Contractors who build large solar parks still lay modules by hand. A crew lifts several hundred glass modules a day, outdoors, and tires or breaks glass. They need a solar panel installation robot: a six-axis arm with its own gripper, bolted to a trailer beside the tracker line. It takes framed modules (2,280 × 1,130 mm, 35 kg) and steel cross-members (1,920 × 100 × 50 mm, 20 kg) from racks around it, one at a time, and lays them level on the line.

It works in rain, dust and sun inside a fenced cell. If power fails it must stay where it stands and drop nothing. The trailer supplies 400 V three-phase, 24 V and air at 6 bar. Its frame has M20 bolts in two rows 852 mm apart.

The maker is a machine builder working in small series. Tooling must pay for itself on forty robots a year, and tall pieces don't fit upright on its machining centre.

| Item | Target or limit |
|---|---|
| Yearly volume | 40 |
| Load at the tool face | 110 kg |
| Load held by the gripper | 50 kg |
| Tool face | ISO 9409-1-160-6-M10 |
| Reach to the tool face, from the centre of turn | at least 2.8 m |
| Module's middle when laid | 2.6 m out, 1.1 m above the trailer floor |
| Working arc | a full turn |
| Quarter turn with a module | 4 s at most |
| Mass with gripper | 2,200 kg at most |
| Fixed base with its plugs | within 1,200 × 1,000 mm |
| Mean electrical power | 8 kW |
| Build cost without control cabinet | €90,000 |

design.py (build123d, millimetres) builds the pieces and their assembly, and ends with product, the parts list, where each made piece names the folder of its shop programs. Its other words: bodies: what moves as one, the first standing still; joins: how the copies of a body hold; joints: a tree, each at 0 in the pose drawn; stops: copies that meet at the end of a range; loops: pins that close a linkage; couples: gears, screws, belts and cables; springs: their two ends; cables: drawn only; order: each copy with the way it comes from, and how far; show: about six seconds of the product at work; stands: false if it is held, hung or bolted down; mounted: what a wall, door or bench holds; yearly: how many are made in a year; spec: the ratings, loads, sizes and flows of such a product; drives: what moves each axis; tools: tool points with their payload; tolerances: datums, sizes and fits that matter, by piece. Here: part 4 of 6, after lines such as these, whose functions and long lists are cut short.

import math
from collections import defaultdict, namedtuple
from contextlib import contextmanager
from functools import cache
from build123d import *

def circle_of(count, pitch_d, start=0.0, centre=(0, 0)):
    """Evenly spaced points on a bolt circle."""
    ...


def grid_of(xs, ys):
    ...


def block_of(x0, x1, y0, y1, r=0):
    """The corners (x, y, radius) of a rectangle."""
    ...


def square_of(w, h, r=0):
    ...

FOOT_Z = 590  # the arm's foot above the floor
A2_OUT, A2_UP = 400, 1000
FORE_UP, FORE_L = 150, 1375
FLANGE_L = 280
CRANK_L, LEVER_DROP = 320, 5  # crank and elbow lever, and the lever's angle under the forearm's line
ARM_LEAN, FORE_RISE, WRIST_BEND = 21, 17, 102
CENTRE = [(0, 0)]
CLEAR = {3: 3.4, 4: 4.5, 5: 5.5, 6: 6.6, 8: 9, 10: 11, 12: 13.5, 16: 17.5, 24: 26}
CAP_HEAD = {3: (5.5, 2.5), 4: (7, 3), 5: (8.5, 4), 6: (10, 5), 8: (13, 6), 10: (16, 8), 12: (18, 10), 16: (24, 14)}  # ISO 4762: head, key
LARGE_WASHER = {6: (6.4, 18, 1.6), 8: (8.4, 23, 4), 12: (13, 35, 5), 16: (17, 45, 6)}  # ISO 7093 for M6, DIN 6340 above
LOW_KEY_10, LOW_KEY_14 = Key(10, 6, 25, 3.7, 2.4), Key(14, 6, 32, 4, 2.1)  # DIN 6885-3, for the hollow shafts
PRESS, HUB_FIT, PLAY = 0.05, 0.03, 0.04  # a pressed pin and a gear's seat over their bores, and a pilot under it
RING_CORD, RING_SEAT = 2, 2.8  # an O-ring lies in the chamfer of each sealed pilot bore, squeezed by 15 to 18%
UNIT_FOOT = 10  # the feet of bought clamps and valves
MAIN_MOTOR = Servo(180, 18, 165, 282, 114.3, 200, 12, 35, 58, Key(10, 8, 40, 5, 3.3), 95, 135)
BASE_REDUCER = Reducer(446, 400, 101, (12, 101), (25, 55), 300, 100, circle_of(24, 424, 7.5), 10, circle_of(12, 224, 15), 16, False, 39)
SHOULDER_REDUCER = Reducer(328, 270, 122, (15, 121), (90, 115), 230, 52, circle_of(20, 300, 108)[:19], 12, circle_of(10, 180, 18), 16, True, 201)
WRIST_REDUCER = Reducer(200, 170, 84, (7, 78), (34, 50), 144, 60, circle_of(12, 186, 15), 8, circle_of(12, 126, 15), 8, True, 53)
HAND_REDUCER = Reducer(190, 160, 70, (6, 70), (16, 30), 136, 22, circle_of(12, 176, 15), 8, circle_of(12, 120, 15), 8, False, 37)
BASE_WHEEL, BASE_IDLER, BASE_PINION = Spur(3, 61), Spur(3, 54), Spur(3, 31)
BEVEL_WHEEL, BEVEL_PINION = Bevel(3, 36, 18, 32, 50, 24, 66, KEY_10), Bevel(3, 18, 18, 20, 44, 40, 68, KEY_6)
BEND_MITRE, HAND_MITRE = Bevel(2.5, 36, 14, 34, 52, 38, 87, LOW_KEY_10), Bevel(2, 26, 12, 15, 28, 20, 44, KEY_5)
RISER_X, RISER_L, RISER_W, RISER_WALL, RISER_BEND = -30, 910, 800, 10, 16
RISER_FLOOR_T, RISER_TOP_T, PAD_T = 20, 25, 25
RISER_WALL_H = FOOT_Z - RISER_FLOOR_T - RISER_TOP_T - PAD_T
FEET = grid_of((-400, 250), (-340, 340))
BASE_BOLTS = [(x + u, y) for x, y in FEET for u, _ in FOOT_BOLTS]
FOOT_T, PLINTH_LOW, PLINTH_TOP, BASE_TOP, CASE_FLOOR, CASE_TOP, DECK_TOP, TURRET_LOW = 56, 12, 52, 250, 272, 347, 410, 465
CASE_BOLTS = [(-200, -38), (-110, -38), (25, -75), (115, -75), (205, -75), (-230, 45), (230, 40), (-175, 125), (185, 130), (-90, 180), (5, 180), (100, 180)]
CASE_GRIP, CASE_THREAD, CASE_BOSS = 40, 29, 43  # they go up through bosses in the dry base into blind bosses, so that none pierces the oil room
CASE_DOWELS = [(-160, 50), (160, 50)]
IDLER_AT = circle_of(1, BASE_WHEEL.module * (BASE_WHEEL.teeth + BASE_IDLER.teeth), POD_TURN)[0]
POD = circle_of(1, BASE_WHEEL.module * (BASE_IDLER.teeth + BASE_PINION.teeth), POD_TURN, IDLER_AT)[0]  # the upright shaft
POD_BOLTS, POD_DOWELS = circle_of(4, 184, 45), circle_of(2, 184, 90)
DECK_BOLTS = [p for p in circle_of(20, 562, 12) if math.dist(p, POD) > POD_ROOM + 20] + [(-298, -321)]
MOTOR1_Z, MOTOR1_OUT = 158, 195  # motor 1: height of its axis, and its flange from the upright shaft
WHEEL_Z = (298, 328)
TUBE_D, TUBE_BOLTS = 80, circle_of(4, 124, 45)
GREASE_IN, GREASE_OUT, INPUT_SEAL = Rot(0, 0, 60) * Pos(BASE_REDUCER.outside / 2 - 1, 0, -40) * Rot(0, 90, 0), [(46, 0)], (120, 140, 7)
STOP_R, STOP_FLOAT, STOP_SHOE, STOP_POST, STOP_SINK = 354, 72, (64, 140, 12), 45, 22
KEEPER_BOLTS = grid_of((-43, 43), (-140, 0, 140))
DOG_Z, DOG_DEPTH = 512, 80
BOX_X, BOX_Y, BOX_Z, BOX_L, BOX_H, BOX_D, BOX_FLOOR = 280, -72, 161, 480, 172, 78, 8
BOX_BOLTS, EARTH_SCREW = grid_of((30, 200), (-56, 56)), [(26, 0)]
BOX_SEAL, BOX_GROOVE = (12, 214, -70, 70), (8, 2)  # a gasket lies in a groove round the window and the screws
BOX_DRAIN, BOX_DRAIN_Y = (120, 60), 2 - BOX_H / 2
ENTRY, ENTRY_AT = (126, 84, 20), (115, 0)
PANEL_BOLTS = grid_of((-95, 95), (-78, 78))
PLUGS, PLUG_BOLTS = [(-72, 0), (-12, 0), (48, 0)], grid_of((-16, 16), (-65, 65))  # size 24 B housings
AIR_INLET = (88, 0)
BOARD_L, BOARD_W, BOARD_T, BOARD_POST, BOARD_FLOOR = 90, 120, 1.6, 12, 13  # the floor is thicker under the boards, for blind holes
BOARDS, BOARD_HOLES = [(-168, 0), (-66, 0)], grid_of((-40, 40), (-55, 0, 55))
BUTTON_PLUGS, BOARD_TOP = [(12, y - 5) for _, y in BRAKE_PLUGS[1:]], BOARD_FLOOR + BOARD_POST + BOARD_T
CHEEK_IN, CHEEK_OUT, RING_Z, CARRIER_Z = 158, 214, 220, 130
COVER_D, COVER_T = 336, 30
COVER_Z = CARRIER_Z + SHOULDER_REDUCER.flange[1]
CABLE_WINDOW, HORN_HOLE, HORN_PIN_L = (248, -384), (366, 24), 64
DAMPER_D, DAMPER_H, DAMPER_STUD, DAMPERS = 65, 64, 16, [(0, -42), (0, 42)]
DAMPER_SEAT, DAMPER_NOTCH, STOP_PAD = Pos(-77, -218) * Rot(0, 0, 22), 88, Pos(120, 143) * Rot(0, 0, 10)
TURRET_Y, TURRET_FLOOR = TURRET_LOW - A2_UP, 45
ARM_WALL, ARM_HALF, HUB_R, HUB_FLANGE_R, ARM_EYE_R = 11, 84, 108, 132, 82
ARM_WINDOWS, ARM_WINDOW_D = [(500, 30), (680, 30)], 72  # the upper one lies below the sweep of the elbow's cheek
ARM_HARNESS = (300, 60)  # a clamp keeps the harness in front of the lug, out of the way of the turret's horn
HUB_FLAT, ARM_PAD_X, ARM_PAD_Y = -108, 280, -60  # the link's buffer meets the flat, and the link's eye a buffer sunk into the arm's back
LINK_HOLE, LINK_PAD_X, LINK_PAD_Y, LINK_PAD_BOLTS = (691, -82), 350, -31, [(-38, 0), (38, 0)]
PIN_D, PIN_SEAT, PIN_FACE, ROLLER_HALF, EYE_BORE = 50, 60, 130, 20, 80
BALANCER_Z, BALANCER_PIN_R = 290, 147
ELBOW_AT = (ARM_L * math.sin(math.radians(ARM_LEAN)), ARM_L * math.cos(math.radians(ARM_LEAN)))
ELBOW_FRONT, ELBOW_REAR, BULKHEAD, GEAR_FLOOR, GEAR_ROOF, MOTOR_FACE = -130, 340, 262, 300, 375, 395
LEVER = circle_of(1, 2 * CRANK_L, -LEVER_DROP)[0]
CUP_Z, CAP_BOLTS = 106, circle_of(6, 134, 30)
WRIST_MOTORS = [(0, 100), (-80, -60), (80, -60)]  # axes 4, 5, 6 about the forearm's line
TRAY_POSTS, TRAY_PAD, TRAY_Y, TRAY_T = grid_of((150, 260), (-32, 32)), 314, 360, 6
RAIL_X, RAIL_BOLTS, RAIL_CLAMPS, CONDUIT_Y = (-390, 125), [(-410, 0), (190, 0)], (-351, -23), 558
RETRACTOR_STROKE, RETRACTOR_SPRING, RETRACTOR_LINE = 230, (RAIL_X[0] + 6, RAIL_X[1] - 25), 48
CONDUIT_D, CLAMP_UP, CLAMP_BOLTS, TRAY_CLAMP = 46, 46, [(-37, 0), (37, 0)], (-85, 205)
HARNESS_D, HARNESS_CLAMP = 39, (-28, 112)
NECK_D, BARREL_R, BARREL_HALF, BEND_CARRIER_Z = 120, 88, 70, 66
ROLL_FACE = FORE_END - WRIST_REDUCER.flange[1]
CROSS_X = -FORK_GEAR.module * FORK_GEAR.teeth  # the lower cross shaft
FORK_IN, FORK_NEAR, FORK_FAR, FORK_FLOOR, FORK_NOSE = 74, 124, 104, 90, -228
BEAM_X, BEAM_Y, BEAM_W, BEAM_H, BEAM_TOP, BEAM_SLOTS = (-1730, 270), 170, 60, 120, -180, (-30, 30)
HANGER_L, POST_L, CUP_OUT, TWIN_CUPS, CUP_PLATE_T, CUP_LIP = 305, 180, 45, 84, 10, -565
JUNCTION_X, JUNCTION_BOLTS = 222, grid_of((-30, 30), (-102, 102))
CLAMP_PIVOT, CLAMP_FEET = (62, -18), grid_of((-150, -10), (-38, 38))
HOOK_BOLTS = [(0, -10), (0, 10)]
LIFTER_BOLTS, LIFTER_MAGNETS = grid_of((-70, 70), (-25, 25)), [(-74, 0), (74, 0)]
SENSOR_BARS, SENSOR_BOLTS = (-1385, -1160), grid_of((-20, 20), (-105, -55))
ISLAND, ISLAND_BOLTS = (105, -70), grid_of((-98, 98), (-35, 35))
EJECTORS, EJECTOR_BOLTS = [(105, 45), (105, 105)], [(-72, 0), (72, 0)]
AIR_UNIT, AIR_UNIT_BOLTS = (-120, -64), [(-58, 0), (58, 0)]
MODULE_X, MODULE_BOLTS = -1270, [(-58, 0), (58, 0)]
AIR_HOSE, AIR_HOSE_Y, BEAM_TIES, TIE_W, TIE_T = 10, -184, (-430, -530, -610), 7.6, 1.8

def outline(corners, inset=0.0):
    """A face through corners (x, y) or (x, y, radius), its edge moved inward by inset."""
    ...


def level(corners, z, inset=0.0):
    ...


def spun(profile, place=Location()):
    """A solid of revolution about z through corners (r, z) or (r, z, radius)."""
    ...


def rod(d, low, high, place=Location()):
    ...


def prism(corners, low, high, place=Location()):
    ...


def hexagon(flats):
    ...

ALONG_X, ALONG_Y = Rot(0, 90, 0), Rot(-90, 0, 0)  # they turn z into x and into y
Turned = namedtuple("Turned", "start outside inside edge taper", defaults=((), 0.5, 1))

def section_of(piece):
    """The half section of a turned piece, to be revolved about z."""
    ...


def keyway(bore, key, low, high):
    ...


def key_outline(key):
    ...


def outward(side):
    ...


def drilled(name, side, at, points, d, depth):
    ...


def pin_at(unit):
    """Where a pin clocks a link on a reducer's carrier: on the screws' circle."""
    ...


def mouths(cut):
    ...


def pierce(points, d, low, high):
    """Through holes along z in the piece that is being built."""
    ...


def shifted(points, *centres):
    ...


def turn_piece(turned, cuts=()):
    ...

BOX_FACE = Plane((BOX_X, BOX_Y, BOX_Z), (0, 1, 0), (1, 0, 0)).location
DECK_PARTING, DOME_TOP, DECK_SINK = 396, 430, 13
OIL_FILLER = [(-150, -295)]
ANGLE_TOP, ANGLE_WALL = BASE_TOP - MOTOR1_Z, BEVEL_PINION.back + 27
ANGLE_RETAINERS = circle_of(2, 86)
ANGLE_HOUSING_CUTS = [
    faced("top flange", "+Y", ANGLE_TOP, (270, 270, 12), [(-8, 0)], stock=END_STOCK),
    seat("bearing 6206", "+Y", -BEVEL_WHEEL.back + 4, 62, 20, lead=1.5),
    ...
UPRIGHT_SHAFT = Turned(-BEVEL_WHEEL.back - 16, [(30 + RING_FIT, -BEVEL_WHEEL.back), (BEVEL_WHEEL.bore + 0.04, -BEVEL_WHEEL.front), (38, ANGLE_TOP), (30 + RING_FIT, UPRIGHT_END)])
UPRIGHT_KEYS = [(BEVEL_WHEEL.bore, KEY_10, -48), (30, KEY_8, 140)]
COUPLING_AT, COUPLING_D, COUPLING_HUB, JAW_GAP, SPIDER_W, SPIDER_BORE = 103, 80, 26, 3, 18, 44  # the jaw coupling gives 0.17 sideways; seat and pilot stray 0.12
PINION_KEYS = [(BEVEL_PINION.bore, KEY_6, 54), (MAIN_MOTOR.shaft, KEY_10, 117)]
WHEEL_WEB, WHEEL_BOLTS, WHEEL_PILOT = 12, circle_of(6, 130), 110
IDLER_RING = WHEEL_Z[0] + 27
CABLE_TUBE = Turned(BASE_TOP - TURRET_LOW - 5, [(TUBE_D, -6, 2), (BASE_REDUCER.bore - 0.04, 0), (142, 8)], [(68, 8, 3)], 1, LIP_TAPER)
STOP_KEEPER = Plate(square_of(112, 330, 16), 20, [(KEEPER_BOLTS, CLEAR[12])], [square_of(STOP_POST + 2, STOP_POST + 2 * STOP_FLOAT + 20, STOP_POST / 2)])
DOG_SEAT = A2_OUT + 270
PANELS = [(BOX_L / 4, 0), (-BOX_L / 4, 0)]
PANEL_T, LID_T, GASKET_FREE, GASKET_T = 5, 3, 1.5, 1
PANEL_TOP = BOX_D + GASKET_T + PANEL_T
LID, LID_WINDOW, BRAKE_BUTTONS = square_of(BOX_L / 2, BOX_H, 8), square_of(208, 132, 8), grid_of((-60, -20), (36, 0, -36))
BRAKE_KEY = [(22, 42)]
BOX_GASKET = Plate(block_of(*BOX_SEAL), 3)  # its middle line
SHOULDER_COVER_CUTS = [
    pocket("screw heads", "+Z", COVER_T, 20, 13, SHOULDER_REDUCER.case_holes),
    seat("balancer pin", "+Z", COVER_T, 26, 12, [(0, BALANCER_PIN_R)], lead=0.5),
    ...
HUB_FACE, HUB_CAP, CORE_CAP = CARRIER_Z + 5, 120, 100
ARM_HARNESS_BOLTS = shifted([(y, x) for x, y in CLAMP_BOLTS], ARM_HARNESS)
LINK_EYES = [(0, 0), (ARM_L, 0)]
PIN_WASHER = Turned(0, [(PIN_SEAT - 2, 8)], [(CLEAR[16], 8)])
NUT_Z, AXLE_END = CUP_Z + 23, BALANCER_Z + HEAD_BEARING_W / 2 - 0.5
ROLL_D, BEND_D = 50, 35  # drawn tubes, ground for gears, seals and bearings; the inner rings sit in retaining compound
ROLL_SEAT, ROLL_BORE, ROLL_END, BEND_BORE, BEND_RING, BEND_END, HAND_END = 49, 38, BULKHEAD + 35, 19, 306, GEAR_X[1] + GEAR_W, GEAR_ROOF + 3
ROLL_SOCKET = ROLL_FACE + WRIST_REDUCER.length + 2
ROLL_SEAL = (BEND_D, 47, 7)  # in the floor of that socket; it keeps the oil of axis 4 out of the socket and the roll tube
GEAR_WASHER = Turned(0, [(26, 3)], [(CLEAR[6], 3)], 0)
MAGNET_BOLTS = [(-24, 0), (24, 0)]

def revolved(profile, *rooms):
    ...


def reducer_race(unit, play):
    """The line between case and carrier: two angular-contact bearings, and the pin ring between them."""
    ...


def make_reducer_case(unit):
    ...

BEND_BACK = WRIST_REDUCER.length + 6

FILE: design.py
def make_bend_reducer_case():
    """Its end plate carries the input shaft, and has a hole over each of the carrier's screws."""
    with BuildPart() as case:
        add(make_reducer_case(WRIST_REDUCER))
        r, rear = WRIST_REDUCER.carrier / 2, -WRIST_REDUCER.case[1]
        add(spun([(r + 2, rear), (r + 11, rear), (r + 11, -BEND_BACK), (10.05, -BEND_BACK), (10.05, 5 - BEND_BACK), (r + 2, 5 - BEND_BACK)]))
        add([rod(15, -BEND_BACK, 5 - BEND_BACK, Rot(0, 0, -WRIST_BEND) * Pos(*p)) for p in WRIST_REDUCER.carrier_holes], mode=Mode.SUBTRACT)
    return case.part


def make_reducer_carrier(unit):
    r, m, rear = unit.carrier / 2, unit.carrier_screw, -unit.length + (0 if unit.through else 8)
    groove = [(unit.bore / 2, rear), (unit.bore / 2, -40.05), (unit.bore / 2 + 8, -40.05), (unit.bore / 2 + 8, -31.95), (unit.bore / 2, -31.95), (unit.bore / 2, 0)]
    holes = [(CLEAR[m], rear + m + 1, 0), (CAP_HEAD[m][0] + 1, rear, rear + m + 1)] if unit.through else [(m, -2 * m, 0)]
    tube_holes = [rod(6, -12, 0, Pos(*p)) for p in TUBE_BOLTS if unit is BASE_REDUCER]
    return revolved([(r - 1, 0), (r - PLAY / 2, -1), (r - PLAY / 2, -5.5), (r, -6), *reducer_race(unit, 0), (r, rear), *groove], *[rod(*hole, Pos(*p)) for p in unit.carrier_holes for hole in holes], *tube_holes, rod(10, -14, 0, Pos(*pin_at(unit)[0])))


def reducer_input(unit, start, behind, ahead, inside=(), ways=(), keys=()):
    """The input shaft, with its sun gear as a plain collar."""
    with BuildPart() as shaft:
        revolve(section_of(Turned(start, [*behind, (unit.bore - 0.1, -40), (unit.bore + 15.9, -32), *ahead], inside)), Axis.Z)
        for d, key, z in keys:
            add(prism(key_outline(key), d / 2 - key.seat, d / 2 - key.seat + key.h, Pos(0, 0, z) * ALONG_X))
        if ways:
            add(list(ways), mode=Mode.SUBTRACT)
    return shaft.part


WHEEL_SEAT = WHEEL_Z[1] - TURRET_LOW
HAND_APEX = FORK_NOSE - HAND_REDUCER.flange[1] - CROSS_X


def make_base_reducer_input():
    behind = [(WHEEL_PILOT, WHEEL_SEAT), (150, -BASE_REDUCER.length - 0.05), (120, 7.95 - BASE_REDUCER.length)]
    return reducer_input(BASE_REDUCER, WHEEL_SEAT - 8, behind, [], [(SEALS[80][0], WHEEL_SEAT + 2), (86, -32)], [rod(8, WHEEL_SEAT, WHEEL_SEAT + 18, Pos(*p)) for p in WHEEL_BOLTS])


def make_shoulder_reducer_input():
    return reducer_input(SHOULDER_REDUCER, -138, [], [], [(MAIN_MOTOR.shaft, -84), (0, -32)], [keyway(MAIN_MOTOR.shaft, MAIN_MOTOR.key, -138, -84)])


def make_roll_reducer_input():
    socket = ROLL_FACE - ROLL_SOCKET
    return reducer_input(WRIST_REDUCER, socket - 42, [(70, socket + 1)], [], [(ROLL_D, socket), (ROLL_SEAL[1], socket + ROLL_SEAL[2]), (ROLL_BORE, -32)], [keyway(ROLL_D, LOW_KEY_14, socket - 42, socket)])


def make_bend_reducer_input():
    shoulder = BEND_CARRIER_Z - BEND_MITRE.back
    return reducer_input(WRIST_REDUCER, -BEND_BACK, [(20, -56)], [(WRIST_REDUCER.bore - 0.1, shoulder), (BEND_MITRE.bore + HUB_FIT, shoulder + 29)], keys=[(BEND_MITRE.bore, BEND_MITRE.key, shoulder + 14)])


def make_hand_reducer_input():
    shoulder = HAND_APEX + HAND_MITRE.back
    return reducer_input(HAND_REDUCER, shoulder - 23, [(HAND_MITRE.bore + HUB_FIT, shoulder), (32, 7.95 - HAND_REDUCER.length)], [], keys=[(HAND_MITRE.bore, HAND_MITRE.key, shoulder - 11)])


def boxed(blocks, holes=(), extras=()):
    """A unit's outside: blocks as (corners, low, high), holes along z as (points, diameter, low, high)."""
    with BuildPart() as unit:
        add([prism(*block) for block in blocks] + list(extras))
        for hole in holes:
            pierce(*hole)
    return unit.part


def make_heavy_connector():
    blocks = [(square_of(44, 140, 4), 0, 5), (square_of(34, 110, 2), -14, 0), (square_of(43, 120, 5), 5, 29), (square_of(50, 100, 4), 20, 34), (square_of(43, 120, 9), 29, 105)]
    return boxed(blocks, [(PLUG_BOLTS, CLEAR[4], 0, 5)], [rod(38, 105, 135, Pos(0, -22))])


def make_air_inlet():
    return boxed([(hexagon(22), 0, 6)], [(CENTRE, 10, -24, 22)], [rod(16, -24, 22)])


def make_brake_button():
    return revolved([(0, -22), (4.5, -22), (4.5, -14), (6, -14), (6, 0), (7.5, 0), (7, 2), (4.6, 2), (4.6, 1), (0, 1)])


def make_key_switch():
    return revolved([(0, -26), (8, -26), (8, -16), (9.5, -16), (9.5, 0), (11.5, 0), (10.5, 3), (0, 3)], prism(square_of(2, 8), -12, 3))


def make_box_drain():
    with BuildPart() as plug:
        extrude(outline(hexagon(22)), 8)
        add(rod(16, -12, 0))
        add([rod(8, -12, 6), rod(3, -12, 12, Pos(0, 0, 4) * ALONG_Y)], mode=Mode.SUBTRACT)
    return plug.part


def make_earth_lug():
    return boxed([(block_of(-6, 6, -6, 14, 5), 0, 1.5), (block_of(-3.5, 3.5, 9, 22, 1), 0, 7)], [(CENTRE, 6.4, 0, 1.5)])


def make_harness_clamp():
    with BuildPart() as clamp:
        add([prism(square_of(92, 30, 4), 0, UNIT_FOOT), prism(block_of(-27, 27, 0, CLAMP_UP + 27, 8), -15, 15, Rot(90, 0, 0))])
        add(rod(HARNESS_D, -15, 15, Pos(0, 0, CLAMP_UP) * ALONG_Y), mode=Mode.SUBTRACT)
        pierce(CLAMP_BOLTS, CLEAR[6], 0, UNIT_FOOT)
    return clamp.part


def make_conduit_clamp():
    with BuildPart() as clamp:
        r = CONDUIT_D / 2 + 1
        add([prism(square_of(90, 36, 5), 0, UNIT_FOOT), prism(square_of(40, 30, 4), 8, CLAMP_UP - r - 2), prism(square_of(22, 26, 4), CLAMP_UP + r + 4, CLAMP_UP + r + 26)])
        add(spun([(r + 3, -25), (r + 11, -25), (r + 14, -15), (r + 14, 15), (r + 11, 25), (r + 3, 25), (r, 12), (r, -12)], Pos(0, 0, CLAMP_UP) * ALONG_X))
        pierce(CLAMP_BOLTS, CLEAR[6], 0, UNIT_FOOT)
    return clamp.part


RAIL_TOP = CONDUIT_Y - CLAMP_UP - TRAY_Y - TRAY_T


def make_retractor_body():
    with BuildPart() as body:
        add([prism(block_of(RAIL_BOLTS[0][0] - 16, RAIL_BOLTS[1][0] + 16, -20, 20, 4), 0, UNIT_FOOT), prism(block_of(*RAIL_X, -28, 28, 3), 7, 98)])
        add([prism(block_of(*RAIL_X, y, y + 8), z, z + 8) for y in (-28, 20) for z in (32, 66)] + [prism(block_of(RAIL_X[0] + 6, RAIL_X[1] - 6, -17, 17), 12, 98)], mode=Mode.SUBTRACT)
        pierce(RAIL_BOLTS, CLEAR[6], 0, UNIT_FOOT)
    return body.part


def retractor_post(x, low):
    """The blocks and tapped holes of a post for a conduit clamp."""
    blocks = [(block_of(x - 18, x + 18, -12, 12), low, RAIL_TOP - 10), (block_of(x - 46, x + 46, -18, 18, 4), RAIL_TOP - 10, RAIL_TOP)]
    return blocks, [(shifted(CLAMP_BOLTS, (x, 0)), 6, RAIL_TOP - 10, RAIL_TOP)]


def make_retractor_rail():
    post, holes = retractor_post(RAIL_CLAMPS[0], 118)
    with BuildPart() as rail:
        add(boxed([(block_of(*RAIL_X, -24, 24, 3), 98, 118), *post], holes))
        add(prism(block_of(RAIL_CLAMPS[1] - 18 - RETRACTOR_STROKE, RAIL_CLAMPS[1] + 18, -12.1, 12.1), 98, 118), mode=Mode.SUBTRACT)
    return rail.part


def make_retractor_carriage():
    x, tail = RAIL_CLAMPS[1], RETRACTOR_SPRING[1]
    post, holes = retractor_post(x, 90)
    return boxed([(block_of(x - 46, tail + 15, -16.9, 16.9), 80, 97.9), (block_of(tail, tail + 15, -16.9, 16.9), 12.1, 80), (block_of(x - 46, x + 46, -20, 20, 3), 118.1, 124), *post], holes)


def make_beam_tie():
    """Drawn tight round the beam and the air hose on it."""
    y, top = AIR_HOSE_Y + BEAM_Y, BEAM_H / 2 + AIR_HOSE
    loop = square_of(BEAM_W, BEAM_H, 2)
    loop[3:3] = [(y + 3, top, 3), (y - 3, top, 3)]
    with BuildPart() as tie:
        extrude(level(loop, -TIE_W / 2, -TIE_T), TIE_W)
        add(prism(block_of(-6, 6, -BEAM_H / 2 - 9, -BEAM_H / 2 - 1, 1), -6.5, 6.5))
        extrude(level(loop, -TIE_W / 2), TIE_W, mode=Mode.SUBTRACT)
    return tie.part


CUP_HEIGHT = 28
PLUNGER_END = CUP_LIP + CUP_HEIGHT - (BEAM_TOP - HANGER_L - CUP_PLATE_T)


def make_cup_plunger():
    return boxed([(hexagon(22), -7, 0), (hexagon(19), PLUNGER_END, PLUNGER_END + 14)], [(CENTRE, 13.16, PLUNGER_END, PLUNGER_END + 11), (CENTRE, 6, PLUNGER_END, 52)], [rod(16, 0, 30), rod(12, PLUNGER_END + 14, 52)])


def make_cup_fitting():
    return boxed([(hexagon(17), -6, 0)], [(CENTRE, 6, -15, 9.5)], [rod(13.16, 0, 9.5), rod(12, -15, -6)])


def make_suction_cup():
    return revolved([(6, -6), (10, -6), (10, -13.2), (29.3, -18.7), (40, -27), (40, -CUP_HEIGHT), (26.4, -21.5), (6, -21.5)])


CLAMP_SHAFT = Pos(CLAMP_PIVOT[0], 0, CLAMP_PIVOT[1]) * Rot(90, 0, 0)


def make_clamp_body():
    with BuildPart() as body:
        add([prism(block_of(-162, 4, -48, 48, 5), 0, 8), prism(block_of(-165, 30, -25, 25, 4), 0, 42), prism(block_of(-150, -112, -18, 18, 3), 42, 112)])
        add(prism([(-34, -32, 12), (32, -32, 28), (32, 30, 20), (-10, 60, 10), (-34, 60, 3)], -24, 24, CLAMP_SHAFT))
        add([rod(20.1, -24, 24, CLAMP_SHAFT), rod(40.1, -10.05, 10.05, CLAMP_SHAFT)], mode=Mode.SUBTRACT)
        pierce(CLAMP_FEET, CLEAR[8], 0, 8)
    return body.part


def make_clamp_shaft():
    return turn_piece(Turned(-24, [(20, -10), (40, 10), (20, 25), (36, 38)]), [drilled("hook screws", "+Z", 38, HOOK_BOLTS, 6, 11)])


LIFTER_L, LIFTER_STROKE, LIFTER_RODS = 140, 50, [(-48, 0), (0, 0), (48, 0)]


def make_lifter_body():
    return boxed([(square_of(170, 70, 6), -LIFTER_L, 0)], [(LIFTER_BOLTS, 8, -18, 0), (LIFTER_RODS, 20.1, -LIFTER_L, -8), (CENTRE, 40.1, -45 - LIFTER_STROKE, -30)])


def make_lifter_slide():
    rods = [rod(20, -LIFTER_L - 2, -30, Pos(*p)) for p in LIFTER_RODS] + [rod(40, -45, -30)]
    return boxed([(square_of(130, 60, 6), -LIFTER_L - 16, -LIFTER_L - 2)], [(MAGNET_BOLTS, 8, -LIFTER_L - 16, -LIFTER_L - 3)], rods)


def make_magnet_gripper():
    return boxed([(square_of(62, 62, 10), -50, 0)], [(CENTRE, 8, -14, 0)], [rod(72, -66, -50)])


def make_camera():
    return boxed([(block_of(-36, 36, -120, -20, 8), 0, 74)], [(SENSOR_BOLTS, 6, 0, 12)], [rod(52, -150, -120, Pos(0, 0, 40) * ALONG_Y)])


SENSOR_PLUG = Pos(0, -72, 48) * Rot(-15, 0, 0)


def make_distance_sensor():
    return boxed([(block_of(-32, 32, -118, -42, 6), 0, 48)], [(SENSOR_BOLTS, 6, 0, 12)], [*[rod(24, -126, -118, Pos(x, 0, 26) * ALONG_Y) for x in (-14, 14)], rod(20, -8, 55, SENSOR_PLUG)])


def make_valve_island():
    slices = [(block_of(x - 8, x + 8, -52, 52, 2), 34, 88) for x in range(-72, 73, 18)]
    return boxed([(square_of(212, 90, 5), 0, UNIT_FOOT), (square_of(176, 110, 4), 0, 34), *slices], [(ISLAND_BOLTS, CLEAR[6], 0, UNIT_FOOT)])


def make_ejector():
    return boxed([(square_of(160, 32, 4), 0, UNIT_FOOT), (square_of(124, 32, 3), 8, 72), (block_of(-58, -12, -14, 14, 3), 72, 98)], [(EJECTOR_BOLTS, CLEAR[6], 0, UNIT_FOOT)], [rod(24, 72, 108, Pos(36, 0))])


def make_air_unit():
    return boxed([(square_of(136, 60, 6), 0, UNIT_FOOT), (square_of(96, 66, 10), 8, 104)], [(AIR_UNIT_BOLTS, CLEAR[6], 0, UNIT_FOOT)], [spun([(0, 104), (30, 104), (22, 128), (20, 168, 6), (0, 168)]), rod(44, -48, -33, Pos(0, 0, 70) * ALONG_Y)])


def make_junction_box():
    with BuildPart() as box:
        add([prism(square_of(90, 224, 6), 0, 4), prism(square_of(122, 180, 6), 0, 140), prism(square_of(126, 184, 8), 140, 158), rod(22, 158, 182)])
        add(prism(square_of(116, 174, 4), 4, 154), mode=Mode.SUBTRACT)
        pierce(JUNCTION_BOLTS, CLEAR[6], 0, 4)
    return box.part


def make_input_module():
    return boxed([(square_of(136, 60, 5), 0, 15), (square_of(100, 60, 4), 15, 26)], [(MODULE_BOLTS, CLEAR[8], 0, 15)], [rod(14, 26, 34, Pos(*p)) for p in grid_of((-36, -12, 12, 36), (-14, 14))])


# ---------------------------------------------------------------- places, bodies and order of assembly

PLACES, BODIES, JOINS, STEPS = defaultdict(list), defaultdict(list), [], [[]]
JOINTS, COUPLES, AXES = [], [], {}
UP, DOWN, FLIP = (0, 0, 1), (0, 0, -1), Rot(180, 0, 0)

BASE = Pos(0, 0, FOOT_Z)
BOX = BASE * BOX_FACE
ENTRY_PLACE, TUBE_MOUTH = BOX * Pos(*ENTRY_AT, BOX_FLOOR), BASE * Pos(0, 0, TURRET_LOW + 8)
TURRET = BASE * Pos(-A2_OUT, 0, A2_UP) * Rot(90, 0, 0)
ARM = TURRET * Rot(0, 0, 90 - ARM_LEAN)
CRANK = TURRET * Rot(0, 0, -FORE_RISE - LEVER_DROP)
LINK = CRANK * Pos(CRANK_L, 0) * Rot(0, 0, 90 - ARM_LEAN + FORE_RISE + LEVER_DROP)
ELBOW = TURRET * Pos(*ELBOW_AT) * Rot(0, 0, -FORE_RISE)
LINE = ELBOW * Pos(0, FORE_UP) * ALONG_X
WRIST = ELBOW * Pos(-FORE_L, FORE_UP)
FORK = WRIST * Rot(0, 0, WRIST_BEND)
TOOL = FORK * Plane((-FLANGE_L, 0, 0), (0, -1, 0), (1, 0, 0)).location
BALANCER = TURRET * Pos(*ELBOW_AT) * Rot(0, 0, math.degrees(math.atan2(BALANCER_PIN_R - ELBOW_AT[1], -ELBOW_AT[0])))
SIDES = (("near", Location()), ("far", FLIP))


def point(place, *at):
    return [round(v, 4) for v in (place * Pos(*(at or (0, 0, 0)))).position]


def heading(place, way=UP):
    return [round(v, 7) for v in (place * Pos(*way)).position - place.position]


def up(place, z):
    return place * Pos(0, 0, z)


def spread(place, points, z=0.0):
    return [place * Pos(x, y, z) for x, y in points]


def stand(piece, body, place):
    PLACES[piece].append(place)
    BODIES[body].append(name := f"{piece}-{len(PLACES[piece])}")
    return name


def step(names, place, travel, way=UP):
    """A step of the order; travel is a length along way, or a list of moves, both in the coordinates of place."""
    STEPS[-1].append({"put": names, "path": [heading(place, move) for move in travel]} if isinstance(travel, list) else {"put": names, "from": heading(place, way), "travel": travel})


def put(piece, body, places, travel, way=UP, join=None, to=()):
    """Places copies that all come in the same way, and joins them to others."""
    many = places if isinstance(places, list) else [places]
    names = [stand(piece, body, place) for place in many]
    step(names, many[0], travel, way)
    JOINS.extend([name, other, join] for name in names for other in ([to] if isinstance(to, str) else to))
    return names if many is places else names[0]


def put_unit(parts, place, travel, way=UP):
    """Places the parts (piece, body) or (piece, body, own place) of one bought unit."""
    names = [stand(piece, body, own[0] if own else place) for piece, body, *own in parts]
    step(names, place, travel, way)
    return names


@contextmanager
def group(name, place, travel, way=UP):
    STEPS.append([])
    yield
    steps = STEPS.pop()
    STEPS[-1].append({"group": name, "steps": steps})
    step(["@" + name], place, travel, way)


def screws(m, length, body, place, points=CENTRE, z=0.0, kind="Screw", locked=False):
    return put(f"{kind} M{m}x{length}" + ", thread lock" * locked, body, spread(place, points, z), length + 5)


def screws_round(m, length, body, place, points, z):
    """Screws round a neck, one after the other."""
    for at in points:
        screws(m, length, body, place, [at], z)


def end_screw(m, length, body, place, points=CENTRE, z=0.0, kind="Screw"):
    """A large washer under a screw, on a shaft's end or over a bearing's rim."""
    put(f"Washer M{m}", body, spread(place, points, z), 20)
    screws(m, length, body, place, points, z + LARGE_WASHER[m][2], kind, locked=True)


def dowels(body, place, points, z, into, names=("Dowel", "Diamond pin")):
    """A round pin, and a diamond pin that is relieved toward it."""
    (x, y), (u, v) = points
    first, second = [into] * 2 if isinstance(into, str) else into
    put(names[0], body, place * Pos(x, y, z), 30, join="press", to=first)
    put(names[1], body, place * Pos(u, v, z) * Rot(0, 0, math.degrees(math.atan2(v - y, u - x))), 30, join="press", to=second)


def clocking_pin(body, face, unit, into):
    """The diamond pin that clocks a link on a reducer's carrier; it stands out of face."""
    put("Diamond pin", body, spread(face, pin_at(unit), -14), 30, join="press", to=into)


def pin_screw(body, place):
    put("Pin washer", body, place, 20)
    screws(16, 35, body, place, z=PIN_WASHER.outside[0][1], locked=True)


def gear_screw(body, place):
    put("Gear washer", body, place, 20)
    screws(6, 16, body, place, z=GEAR_WASHER.outside[0][1], kind="Button screw", locked=True)


def oil_plugs(body, place, cuts):
    for cut in cuts:
        if cut.name.startswith("oil") and cut.kind.startswith("tap"):
            put("Oil plug", body, [place * Plane(at, z_dir=outward(cut.side)).location for at in mouths(cut)], 16)


def bearing(number, place, shaft_body, housing_body, travel=40, way=UP, on=None, into=None, fit="press"):
    inner, outer = put_unit([(f"Bearing {number} inner ring", shaft_body), (f"Bearing {number} outer ring", housing_body)], place, travel, way)
    JOINS.extend([ring, other, join] for ring, other, join in ((inner, on, fit), (outer, into, "press")) if other)


def fit_keys(seats, body, shaft, travel=10):
    for d, key, z in seats:
        put(f"Key {key.w}x{key.h}x{key.length}", body, shaft * Pos(d / 2 - key.seat, 0, z) * ALONG_X, travel)


def o_ring(bore, body, mouth):
    put(f"O-ring {round(bore)}", body, up(mouth, -RING_CORD / 2), 10)


def hinge(name, on, moves, place, **more):
    AXES[name] = Vector(heading(place))
    JOINTS.append({"name": name, "type": "hinge", "on": on, "moves": moves, "at": point(place), "axis": heading(place), **more})


def contact(first, second):
    """Where two gears touch: the angle on each, and whether their rims run the same way there."""
    a, b = Plane(first), Plane(second)
    across = b.origin - a.origin - a.z_dir * (b.origin - a.origin).dot(a.z_dir)
    ways = (across.normalized(), -across.normalized()) if abs(a.z_dir.dot(b.z_dir)) > 0.5 else (b.z_dir, a.z_dir)
    angles = [math.degrees(math.atan2(way.dot(p.y_dir), way.dot(p.x_dir))) for way, p in zip(ways, (a, b))]
    return *angles, round(a.z_dir.cross(ways[0]).dot(b.z_dir.cross(ways[1])))


def meshed(first, first_gear, second, second_gear):
    """The second gear's place, turned so that its teeth stand in the first one's gaps."""
    a, b, way = contact(first, second)
    return second * Rot(0, 0, (b + way * (180 - a * first_gear.teeth) / second_gear.teeth) % (360 / second_gear.teeth))


def place_of(name):
    piece, _, number = name.rpartition("-")
    return PLACES[piece][int(number) - 1]


def geared(follows, follower, follower_gear, drive, driver, driver_gear):
    hands = [round(AXES[joint].dot(Vector(heading(place_of(name))))) for joint, name in ((follows, follower), (drive, driver))]
    ratio = hands[0] * hands[1] * contact(place_of(driver), place_of(follower))[2] * driver_gear.teeth / follower_gear.teeth
    COUPLES.append({"follows": follows, "drive": drive, "ratio": ratio, "between": [follower, driver]})


def reduced(follows, drive, unit, parts):
    COUPLES.append({"follows": follows, "drive": drive, "ratio": round(AXES[follows].dot(AXES[drive])) * unit.ratio, "between": [parts[2], parts[1]], "unit": True})


def fit_reducer(name, bodies, place, travel, way, shaft=None):
    return put_unit([(f"{name} reducer case", bodies[0]), (f"{name} reducer carrier", bodies[1]), (f"{name} reducer input", bodies[2], shaft or place)], place, travel, way)


def fit_motor(kind, axis, body, place, rotor=None):
    hinge(f"rotor {axis}", body, f"rotor {axis}", place)
    return put_unit([(f"{kind} motor rotor", f"rotor {axis}", rotor or place), *[(f"{kind} motor {part}", body) for part in ("stator", "housing", "brake", "encoder")]], place, 90)[0]


def motor_screws(motor, length, body, place):
    """Their thread lock also seals the holes that open into an oil room."""
    screws(motor.screw, length, body, place, circle_of(4, motor.circle, 45), motor.plate, locked=True)


def build_riser():
    middle = Pos(RISER_X, 0)
    floor = put("Riser floor", "base", middle, 30)
    shells = [put("Riser shell", "base", up(middle, RISER_FLOOR_T) * Rot(0, 0, a), RISER_WALL_H + 10, join="weld", to=floor) for a in (0, 180)]  # MAG welds
    JOINS.append([*shells, "weld"])
    top = put("Riser top", "base", up(middle, RISER_FLOOR_T + RISER_WALL_H), 30, join="weld", to=shells)
    pads = put("Riser pad", "base", spread(BASE, FEET, -PAD_T), 30, join="weld", to=top)
    dowels("base", BASE, FEET[::3], -PAD_T, pads[::3], ("Foot dowel", "Foot diamond pin"))

def build_connector_box():
    with group("connector box", BOX, 50):
        box = put("Connector box", "base", BOX, 50)
        put("Box gasket", "base", up(BOX, BOX_GROOVE[1] - BOX_GASKET.thickness), 20, DOWN)
        put("Box drain", "base", BOX * Pos(BOX_DRAIN[0], BOX_DRAIN_Y, BOX_DRAIN[1]) * Rot(90, 0, 0), 20)
    screws(6, 16, "base", BOX, BOX_BOLTS, BOX_FLOOR)
    put("Board post", "base", spread(BOX, shifted(BOARD_HOLES, *BOARDS), BOARD_FLOOR), 90)
    for board, at in zip(("Brake release board", "Encoder backup board"), BOARDS):
        put(board, "base", BOX * Pos(*at, BOARD_FLOOR + BOARD_POST), 70)
    screws(3, 6, "base", BOX, shifted(BOARD_HOLES, *BOARDS), BOARD_TOP)
    put("Earth lug", "base", spread(BOX, EARTH_SCREW, BOX_FLOOR), 80)
    screws(6, 16, "base", BOX, EARTH_SCREW, BOX_FLOOR + 1.5)
    put("Entry grommet", "base", ENTRY_PLACE, 90, join="press", to=box)
    panel, lid = spread(BOX, PANELS, PANEL_TOP)
    put("Panel gasket", "base", up(BOX, BOX_D), 20)
    with group("connector panel", panel, 40):
        put("Connector panel", "base", up(BOX, BOX_D + GASKET_T), 20)
        put("Air inlet", "base", panel * Pos(*AIR_INLET), 40)
        put("Air inlet nut", "base", panel * Pos(*AIR_INLET, -PANEL_T) * FLIP, 30)
    screws(6, 16, "base", panel, PANEL_BOLTS, kind="Button screw", locked=True)
    put("Lid gasket", "base", lid, 20)
    with group("service lid", lid, 40):
        put("Service lid", "base", up(lid, GASKET_T), 20)
        put("Brake button", "base", spread(lid, BRAKE_BUTTONS, GASKET_T + LID_T), 30)
        put("Button nut", "base", [place * FLIP for place in spread(lid, BRAKE_BUTTONS, GASKET_T)], 25)
        put("Brake key switch", "base", spread(lid, BRAKE_KEY, GASKET_T + LID_T), 35)
        put("Key switch nut", "base", [place * FLIP for place in spread(lid, BRAKE_KEY, GASKET_T)], 30)
    screws(6, 20, "base", lid, PANEL_BOLTS, GASKET_T + LID_T, "Button screw", locked=True)
    put("Base connector", "base", spread(panel, PLUGS), 30)
    screws(4, 10, "base", panel, shifted(PLUG_BOLTS, *PLUGS), 5)


APEX = BASE * Pos(*POD, MOTOR1_Z)
MOTOR1 = APEX * ALONG_X * Pos(0, 0, MOTOR1_OUT)


def build_angle_drive(upright, lying):
    housing = put("Angle housing", "base", APEX * Rot(90, 0, 0), 30)
    oil_plugs("base", place_of(housing), ANGLE_HOUSING_CUTS)
    with group("upright shaft", APEX, 200):
        post = put("Upright shaft", "upright shaft", upright, 30)
        fit_keys(UPRIGHT_KEYS[:1], "upright shaft", upright)
        crown = put("Base bevel wheel", "upright shaft", upright * FLIP, 70, join="press", to=post)
        bearing(6206, up(APEX, UPRIGHT_SHAFT.start), "upright shaft", "base", 30, DOWN, post, housing)
        bearing(6206, up(APEX, ANGLE_TOP), "upright shaft", "base", 90, on=post)
        fit_keys(UPRIGHT_KEYS[1:], "upright shaft", upright)
    with group("pinion shaft", lying, 180):
        shaft = put("Pinion shaft", "rotor 1", lying, 30)
        bearing(3207, up(lying, BEVEL_PINION.back), "rotor 1", "base", 70, DOWN, shaft, housing)
        fit_keys(PINION_KEYS, "rotor 1", lying)
        pinion = put("Base bevel pinion", "rotor 1", lying, 40, DOWN, "press", shaft)
    end_screw(6, 12, "base", APEX * ALONG_X, ANGLE_RETAINERS, ANGLE_WALL, "Button screw")
    put("Coupling hub", "rotor 1", up(lying, COUPLING_AT), 100, join="press", to=shaft)  # both hubs go on warm
    put("Coupling spider", "rotor 1", up(lying, COUPLING_AT), 70)
    o_ring(MAIN_MOTOR.pilot, "base", MOTOR1)
    with group("motor 1", MOTOR1, 90):
        rotor = fit_motor("Main", 1, "base", MOTOR1, up(lying, MOTOR1_OUT))
        put("Coupling hub", "rotor 1", up(lying, COUPLING_AT + 2 * (COUPLING_HUB + JAW_GAP) + SPIDER_W) * FLIP, 50, join="press", to=rotor)
    motor_screws(MAIN_MOTOR, 35, "base", MOTOR1)
    dowels("base", APEX, POD_DOWELS, ANGLE_TOP - 14, housing)
    return post, crown, pinion


def build_axis_1():
    output, wheel = up(BASE, TURRET_LOW), up(BASE, WHEEL_Z[1])
    between = meshed(wheel, BASE_WHEEL, BASE * Pos(*IDLER_AT), BASE_IDLER)
    upright = meshed(between, BASE_IDLER, APEX, BASE_PINION)
    lying = meshed(upright * FLIP, BEVEL_WHEEL, APEX * ALONG_X, BEVEL_PINION)
    hinge("axis 1", "base", "turret", output, range=[-180, 180])
    hinge("base wheel", "base", "base wheel", wheel)
    hinge("base idler", "base", "base idler", up(between, WHEEL_Z[0]))
    hinge("upright shaft", "base", "upright shaft", upright)
    with group("foot", BASE, 50):
        base = put("Base", "base", BASE, 50)
        dowels("base", BASE, CASE_DOWELS, BASE_TOP - 14, base)
        with group("gear case", BASE, 220):
            post, crown, pinion = build_angle_drive(upright, lying)
            with group("idler axle", BASE, 100):
                case = put("Gear case", "base", BASE, 30)
                axle = put("Idler axle", "base", BASE * Pos(*IDLER_AT), 100, join="press", to=case)
            screws(12, 40, "base", BASE, shifted(POD_BOLTS, POD), CASE_FLOOR, locked=True)
        put("Screw M16x65, thread lock", "base", [place * FLIP for place in spread(BASE, CASE_BOLTS, BASE_TOP - CASE_GRIP)], 70)
    put("Washer M24", "base", spread(BASE, BASE_BOLTS, FOOT_T), 30)
    screws(24, 90, "base", BASE, BASE_BOLTS, FOOT_T + 4, "Bolt")
    put("Shaft seal 80", "base", up(BASE, CASE_FLOOR) * FLIP, 100, DOWN, "press", case)  # its lip faces the oil
    spur = put("Base pinion", "upright shaft", upright, 90, join="press", to=post)
    end_screw(12, 25, "upright shaft", upright, z=WHEEL_Z[1] - MOTOR1_Z)
    with group("base idler", BASE, 60):
        idler = put("Base idler", "base idler", between, 30)
        bearing(3207, up(between, WHEEL_Z[0]), "base", "base idler", 40, DOWN, axle, idler)
    end_screw(16, 30, "base", BASE, [IDLER_AT], IDLER_RING)
    dowels("base", BASE, circle_of(2, 562, 129), CASE_TOP - 14, case)
    put("Deck", "base", BASE, 30)
    screws(12, 70, "base", BASE, DECK_BOLTS, DECK_TOP - DECK_SINK)
    put("Breather plug", "base", spread(BASE, OIL_FILLER, DOME_TOP - 2), 20)
    o_ring(BASE_REDUCER.pilot, "base", up(BASE, DECK_TOP))
    with group("base reducer", BASE, 150):
        inner_seal = ("Base reducer seal", "base", up(output, INPUT_SEAL[2] - BASE_REDUCER.length) * FLIP)
        unit = put_unit([("Base reducer case", "base"), ("Base reducer carrier", "turret"), ("Base reducer input", "base wheel"), inner_seal], output, 30)
        put("Shaft seal 80", "base wheel", up(wheel, 2) * FLIP, 30, join="press", to=unit[2])  # its lip faces the grease
        put("Grease nipple", "base", output * GREASE_IN, 15)
        big = put("Base wheel", "base wheel", wheel, 30, DOWN)
        screws(8, 25, "base wheel", wheel * FLIP, WHEEL_BOLTS, WHEEL_WEB, locked=True)
    screws(10, 50, "base", output, BASE_REDUCER.case_holes, -BASE_REDUCER.flange[0])
    with group("cable tube", BASE, 240):
        tube = put("Cable tube", "turret", output, 30)
        put("Tube liner", "turret", up(output, CABLE_TUBE.start), 50, DOWN, "press", tube)
        put("Grease relief valve", "turret", spread(TUBE_MOUTH, GREASE_OUT), 15)
    screws(6, 16, "turret", output, TUBE_BOLTS, 8)
    put("Harness grommet", "turret", TUBE_MOUTH, 40, join="press", to=tube)
    track = BASE * Pos(-STOP_R, 0, DECK_TOP)
    pin = put("Stop pin", "floating stop", up(track, -STOP_SINK), 30)
    put("Stop keeper", "base", track, 140)
    screws(12, 40, "base", track, KEEPER_BOLTS, STOP_KEEPER.thickness)
    put("Stop buffer", "floating stop", up(track, 24), 120, join="press", to=pin)
    JOINTS.append({"name": "floating stop", "type": "slide", "on": "base", "moves": "floating stop", "at": point(track), "axis": [0, 1, 0], "range": [-STOP_FLOAT, STOP_FLOAT]})
    reduced("base wheel", "axis 1", BASE_REDUCER, unit)
    geared("base idler", idler, BASE_IDLER, "base wheel", big, BASE_WHEEL)
    geared("upright shaft", spur, BASE_PINION, "base idler", idler, BASE_IDLER)
    geared("rotor 1", pinion, BEVEL_PINION, "upright shaft", crown, BEVEL_WHEEL)


SHOULDERS = (TURRET, TURRET * Rot(0, 180, 0))
SHOULDER_MOTORS = [up(side, COVER_Z + COVER_T) for side in SHOULDERS]


def link_buffer(body, pad):
    put("Link buffer", body, pad, 50)
    screws(8, 30, body, pad, LINK_PAD_BOLTS, 16)


def fit_shoulder_drive(axis, body, turned):
    side, motor = SHOULDERS[axis - 2], SHOULDER_MOTORS[axis - 2]
    inward = up(side, CARRIER_Z) * Rot(0, 180, 0)
    unit = put_unit([("Shoulder reducer case", "turret"), ("Shoulder reducer carrier", body, up(turned, CARRIER_Z) * FLIP), ("Shoulder reducer input", f"rotor {axis}", up(side, CARRIER_Z) * FLIP)], inward, 110, DOWN)
    screws(16, 130, body, turned, SHOULDER_REDUCER.carrier_holes, CARRIER_Z + SHOULDER_REDUCER.length - 17, locked=True)
    put(f"O-ring {SHOULDER_REDUCER.pilot}", "turret", up(side, COVER_Z + RING_CORD / 2), 30)
    put("Shoulder cover", "turret", up(side, COVER_Z), 40)
    screws(12, 65, "turret", side, SHOULDER_REDUCER.case_holes, COVER_Z + COVER_T - 13)
    oil_plugs("turret", up(side, COVER_Z), SHOULDER_COVER_CUTS)
    put("Balancer pin", "turret", motor * Pos(0, BALANCER_PIN_R), 30)
    o_ring(MAIN_MOTOR.pilot, "turret", motor)
    fit_motor("Main", axis, "turret", motor)
    motor_screws(MAIN_MOTOR, 35, "turret", motor)
    reduced(f"rotor {axis}", f"axis {axis}", SHOULDER_REDUCER, unit)


def build_shoulder():
    hinge("axis 2", "turret", "lower arm", TURRET, range=[ARM_LEAN - 75, ARM_LEAN + 95])
    hinge("axis 3", "lower arm", "crank", TURRET * FLIP, range=[-61, 66])  # 30 to 157 degrees between lower arm and crank; a buffer stands a degree past each end
    with group("turret", TURRET, 100, (0, 1, 0)):  # its pin is pressed in on the bench, so that no force goes through the reducer's bearings
        turret = put("Turret", "turret", TURRET, 30)
        clocking_pin("turret", up(BASE, TURRET_LOW) * FLIP, BASE_REDUCER, turret)
    screws(16, 70, "turret", BASE, BASE_REDUCER.carrier_holes, TURRET_LOW + TURRET_FLOOR)
    put("Stop dog", "turret", TURRET * Pos(DOG_SEAT, DOG_Z - A2_UP) * ALONG_X, DOG_DEPTH + 10, join="glue", to=turret)  # retaining compound, as on the horn pin
    put("Arm buffer", "turret", spread(TURRET * DAMPER_SEAT * ALONG_Y, DAMPERS), 30)
    horn = TURRET * Pos(*HORN_HOLE, CHEEK_IN - HORN_PIN_L)
    pin = put("Horn pin", "turret", horn, 125, join="glue", to=turret)
    put("Horn buffer", "turret", up(horn, 2), 50, DOWN, "press", pin)
    with group("lower arm", TURRET, 450, (0, 1, 0)):
        arm = put("Lower arm", "lower arm", ARM, 30)
        put(f"End cap {HUB_CAP}", "lower arm", up(ARM, CARRIER_Z - 13), 30, join="press", to=arm)
        clocking_pin("lower arm", up(ARM, CARRIER_Z), SHOULDER_REDUCER, arm)
        link_buffer("lower arm", ARM * Pos(ARM_PAD_X, ARM_PAD_Y) * ALONG_Y * FLIP)
        put("Harness clamp", "lower arm", ARM * Pos(*ARM_HARNESS, ARM_HALF) * Rot(0, 0, 90), 20)
        screws(6, 20, "lower arm", ARM, ARM_HARNESS_BOLTS, ARM_HALF + UNIT_FOOT, locked=True)
        put("Blind grommet", "lower arm", [place * FLIP for place in spread(ARM, ARM_WINDOWS, -ARM_HALF)], 30, join="press", to=arm)
        put(f"End cap {CORE_CAP}", "lower arm", up(ARM, 13 - ARM_HALF) * FLIP, 30, join="press", to=arm)
    fit_shoulder_drive(2, "lower arm", ARM)
    with group("crank", TURRET, 450, (0, 1, 0)):
        crank = put("Crank", "crank", CRANK, 30)
        put("Crank pin", "crank", LINK, 170, DOWN, "press", crank)
        clocking_pin("crank", up(CRANK * FLIP, CARRIER_Z), SHOULDER_REDUCER, crank)
        with group("rear link", LINK, 80):
            link = put("Rear link", "rear link", LINK, 30)
            link_buffer("rear link", LINK * Pos(LINK_PAD_X, LINK_PAD_Y) * ALONG_Y)
            for eye, body, pin in zip(spread(LINK, LINK_EYES), ("crank", "elbow"), ("Crank pin-1", "Lever pin-1")):
                bearing("NNF5010", up(eye, -ROLLER_HALF), body, "rear link", 60, on=pin, into=link)
                put("Bore circlip", "rear link", up(eye, ROLLER_HALF), 20, join="snap", to=link)
        pin_screw("crank", up(LINK, ROLLER_HALF))
    fit_shoulder_drive(3, "crank", CRANK * FLIP)


def build_elbow():
    hinge("elbow", "lower arm", "elbow", ELBOW * FLIP)
    hinge("crank pin", "crank", "rear link", LINK)
    housing = put("Elbow housing", "elbow", ELBOW, 300, (0, 1, 0))
    axle = put("Elbow axle", "lower arm", ELBOW, 450, DOWN)
    put("Axle spacer", "lower arm", ELBOW, 230)
    for _, turn in SIDES:
        side = ELBOW * turn
        put("Shaft seal 70", "elbow", up(side, CUP_Z - 12), 220, join="press", to=housing)
        bearing(32012, up(side, CUP_Z), "lower arm", "elbow", 210, on=axle, into=housing)
        put("Lock nut", "lower arm", up(side, NUT_Z), 190)
        cap = put("Elbow cap", "elbow", up(side, PIN_FACE), 190)
        screws(6, 20, "elbow", side, CAP_BOLTS, PIN_FACE + 8)
        put("Shaft seal 50", "elbow", up(side, PIN_FACE + 15.5), 170, join="press", to=cap)
    lever = ELBOW * Pos(*LEVER)
    put("Pin sleeve", "elbow", lever, 120)
    put("Lever pin", "elbow", lever, 280, DOWN, "glue", housing)  # retaining compound
    pin_screw("elbow", up(lever, PIN_FACE + 1))


WRIST_MOTOR_PLACES = [LINE * Pos(x, y, MOTOR_FACE) * Rot(0, 0, turn) for (x, y), turn in zip(WRIST_MOTORS, (-90, 0, 0))]
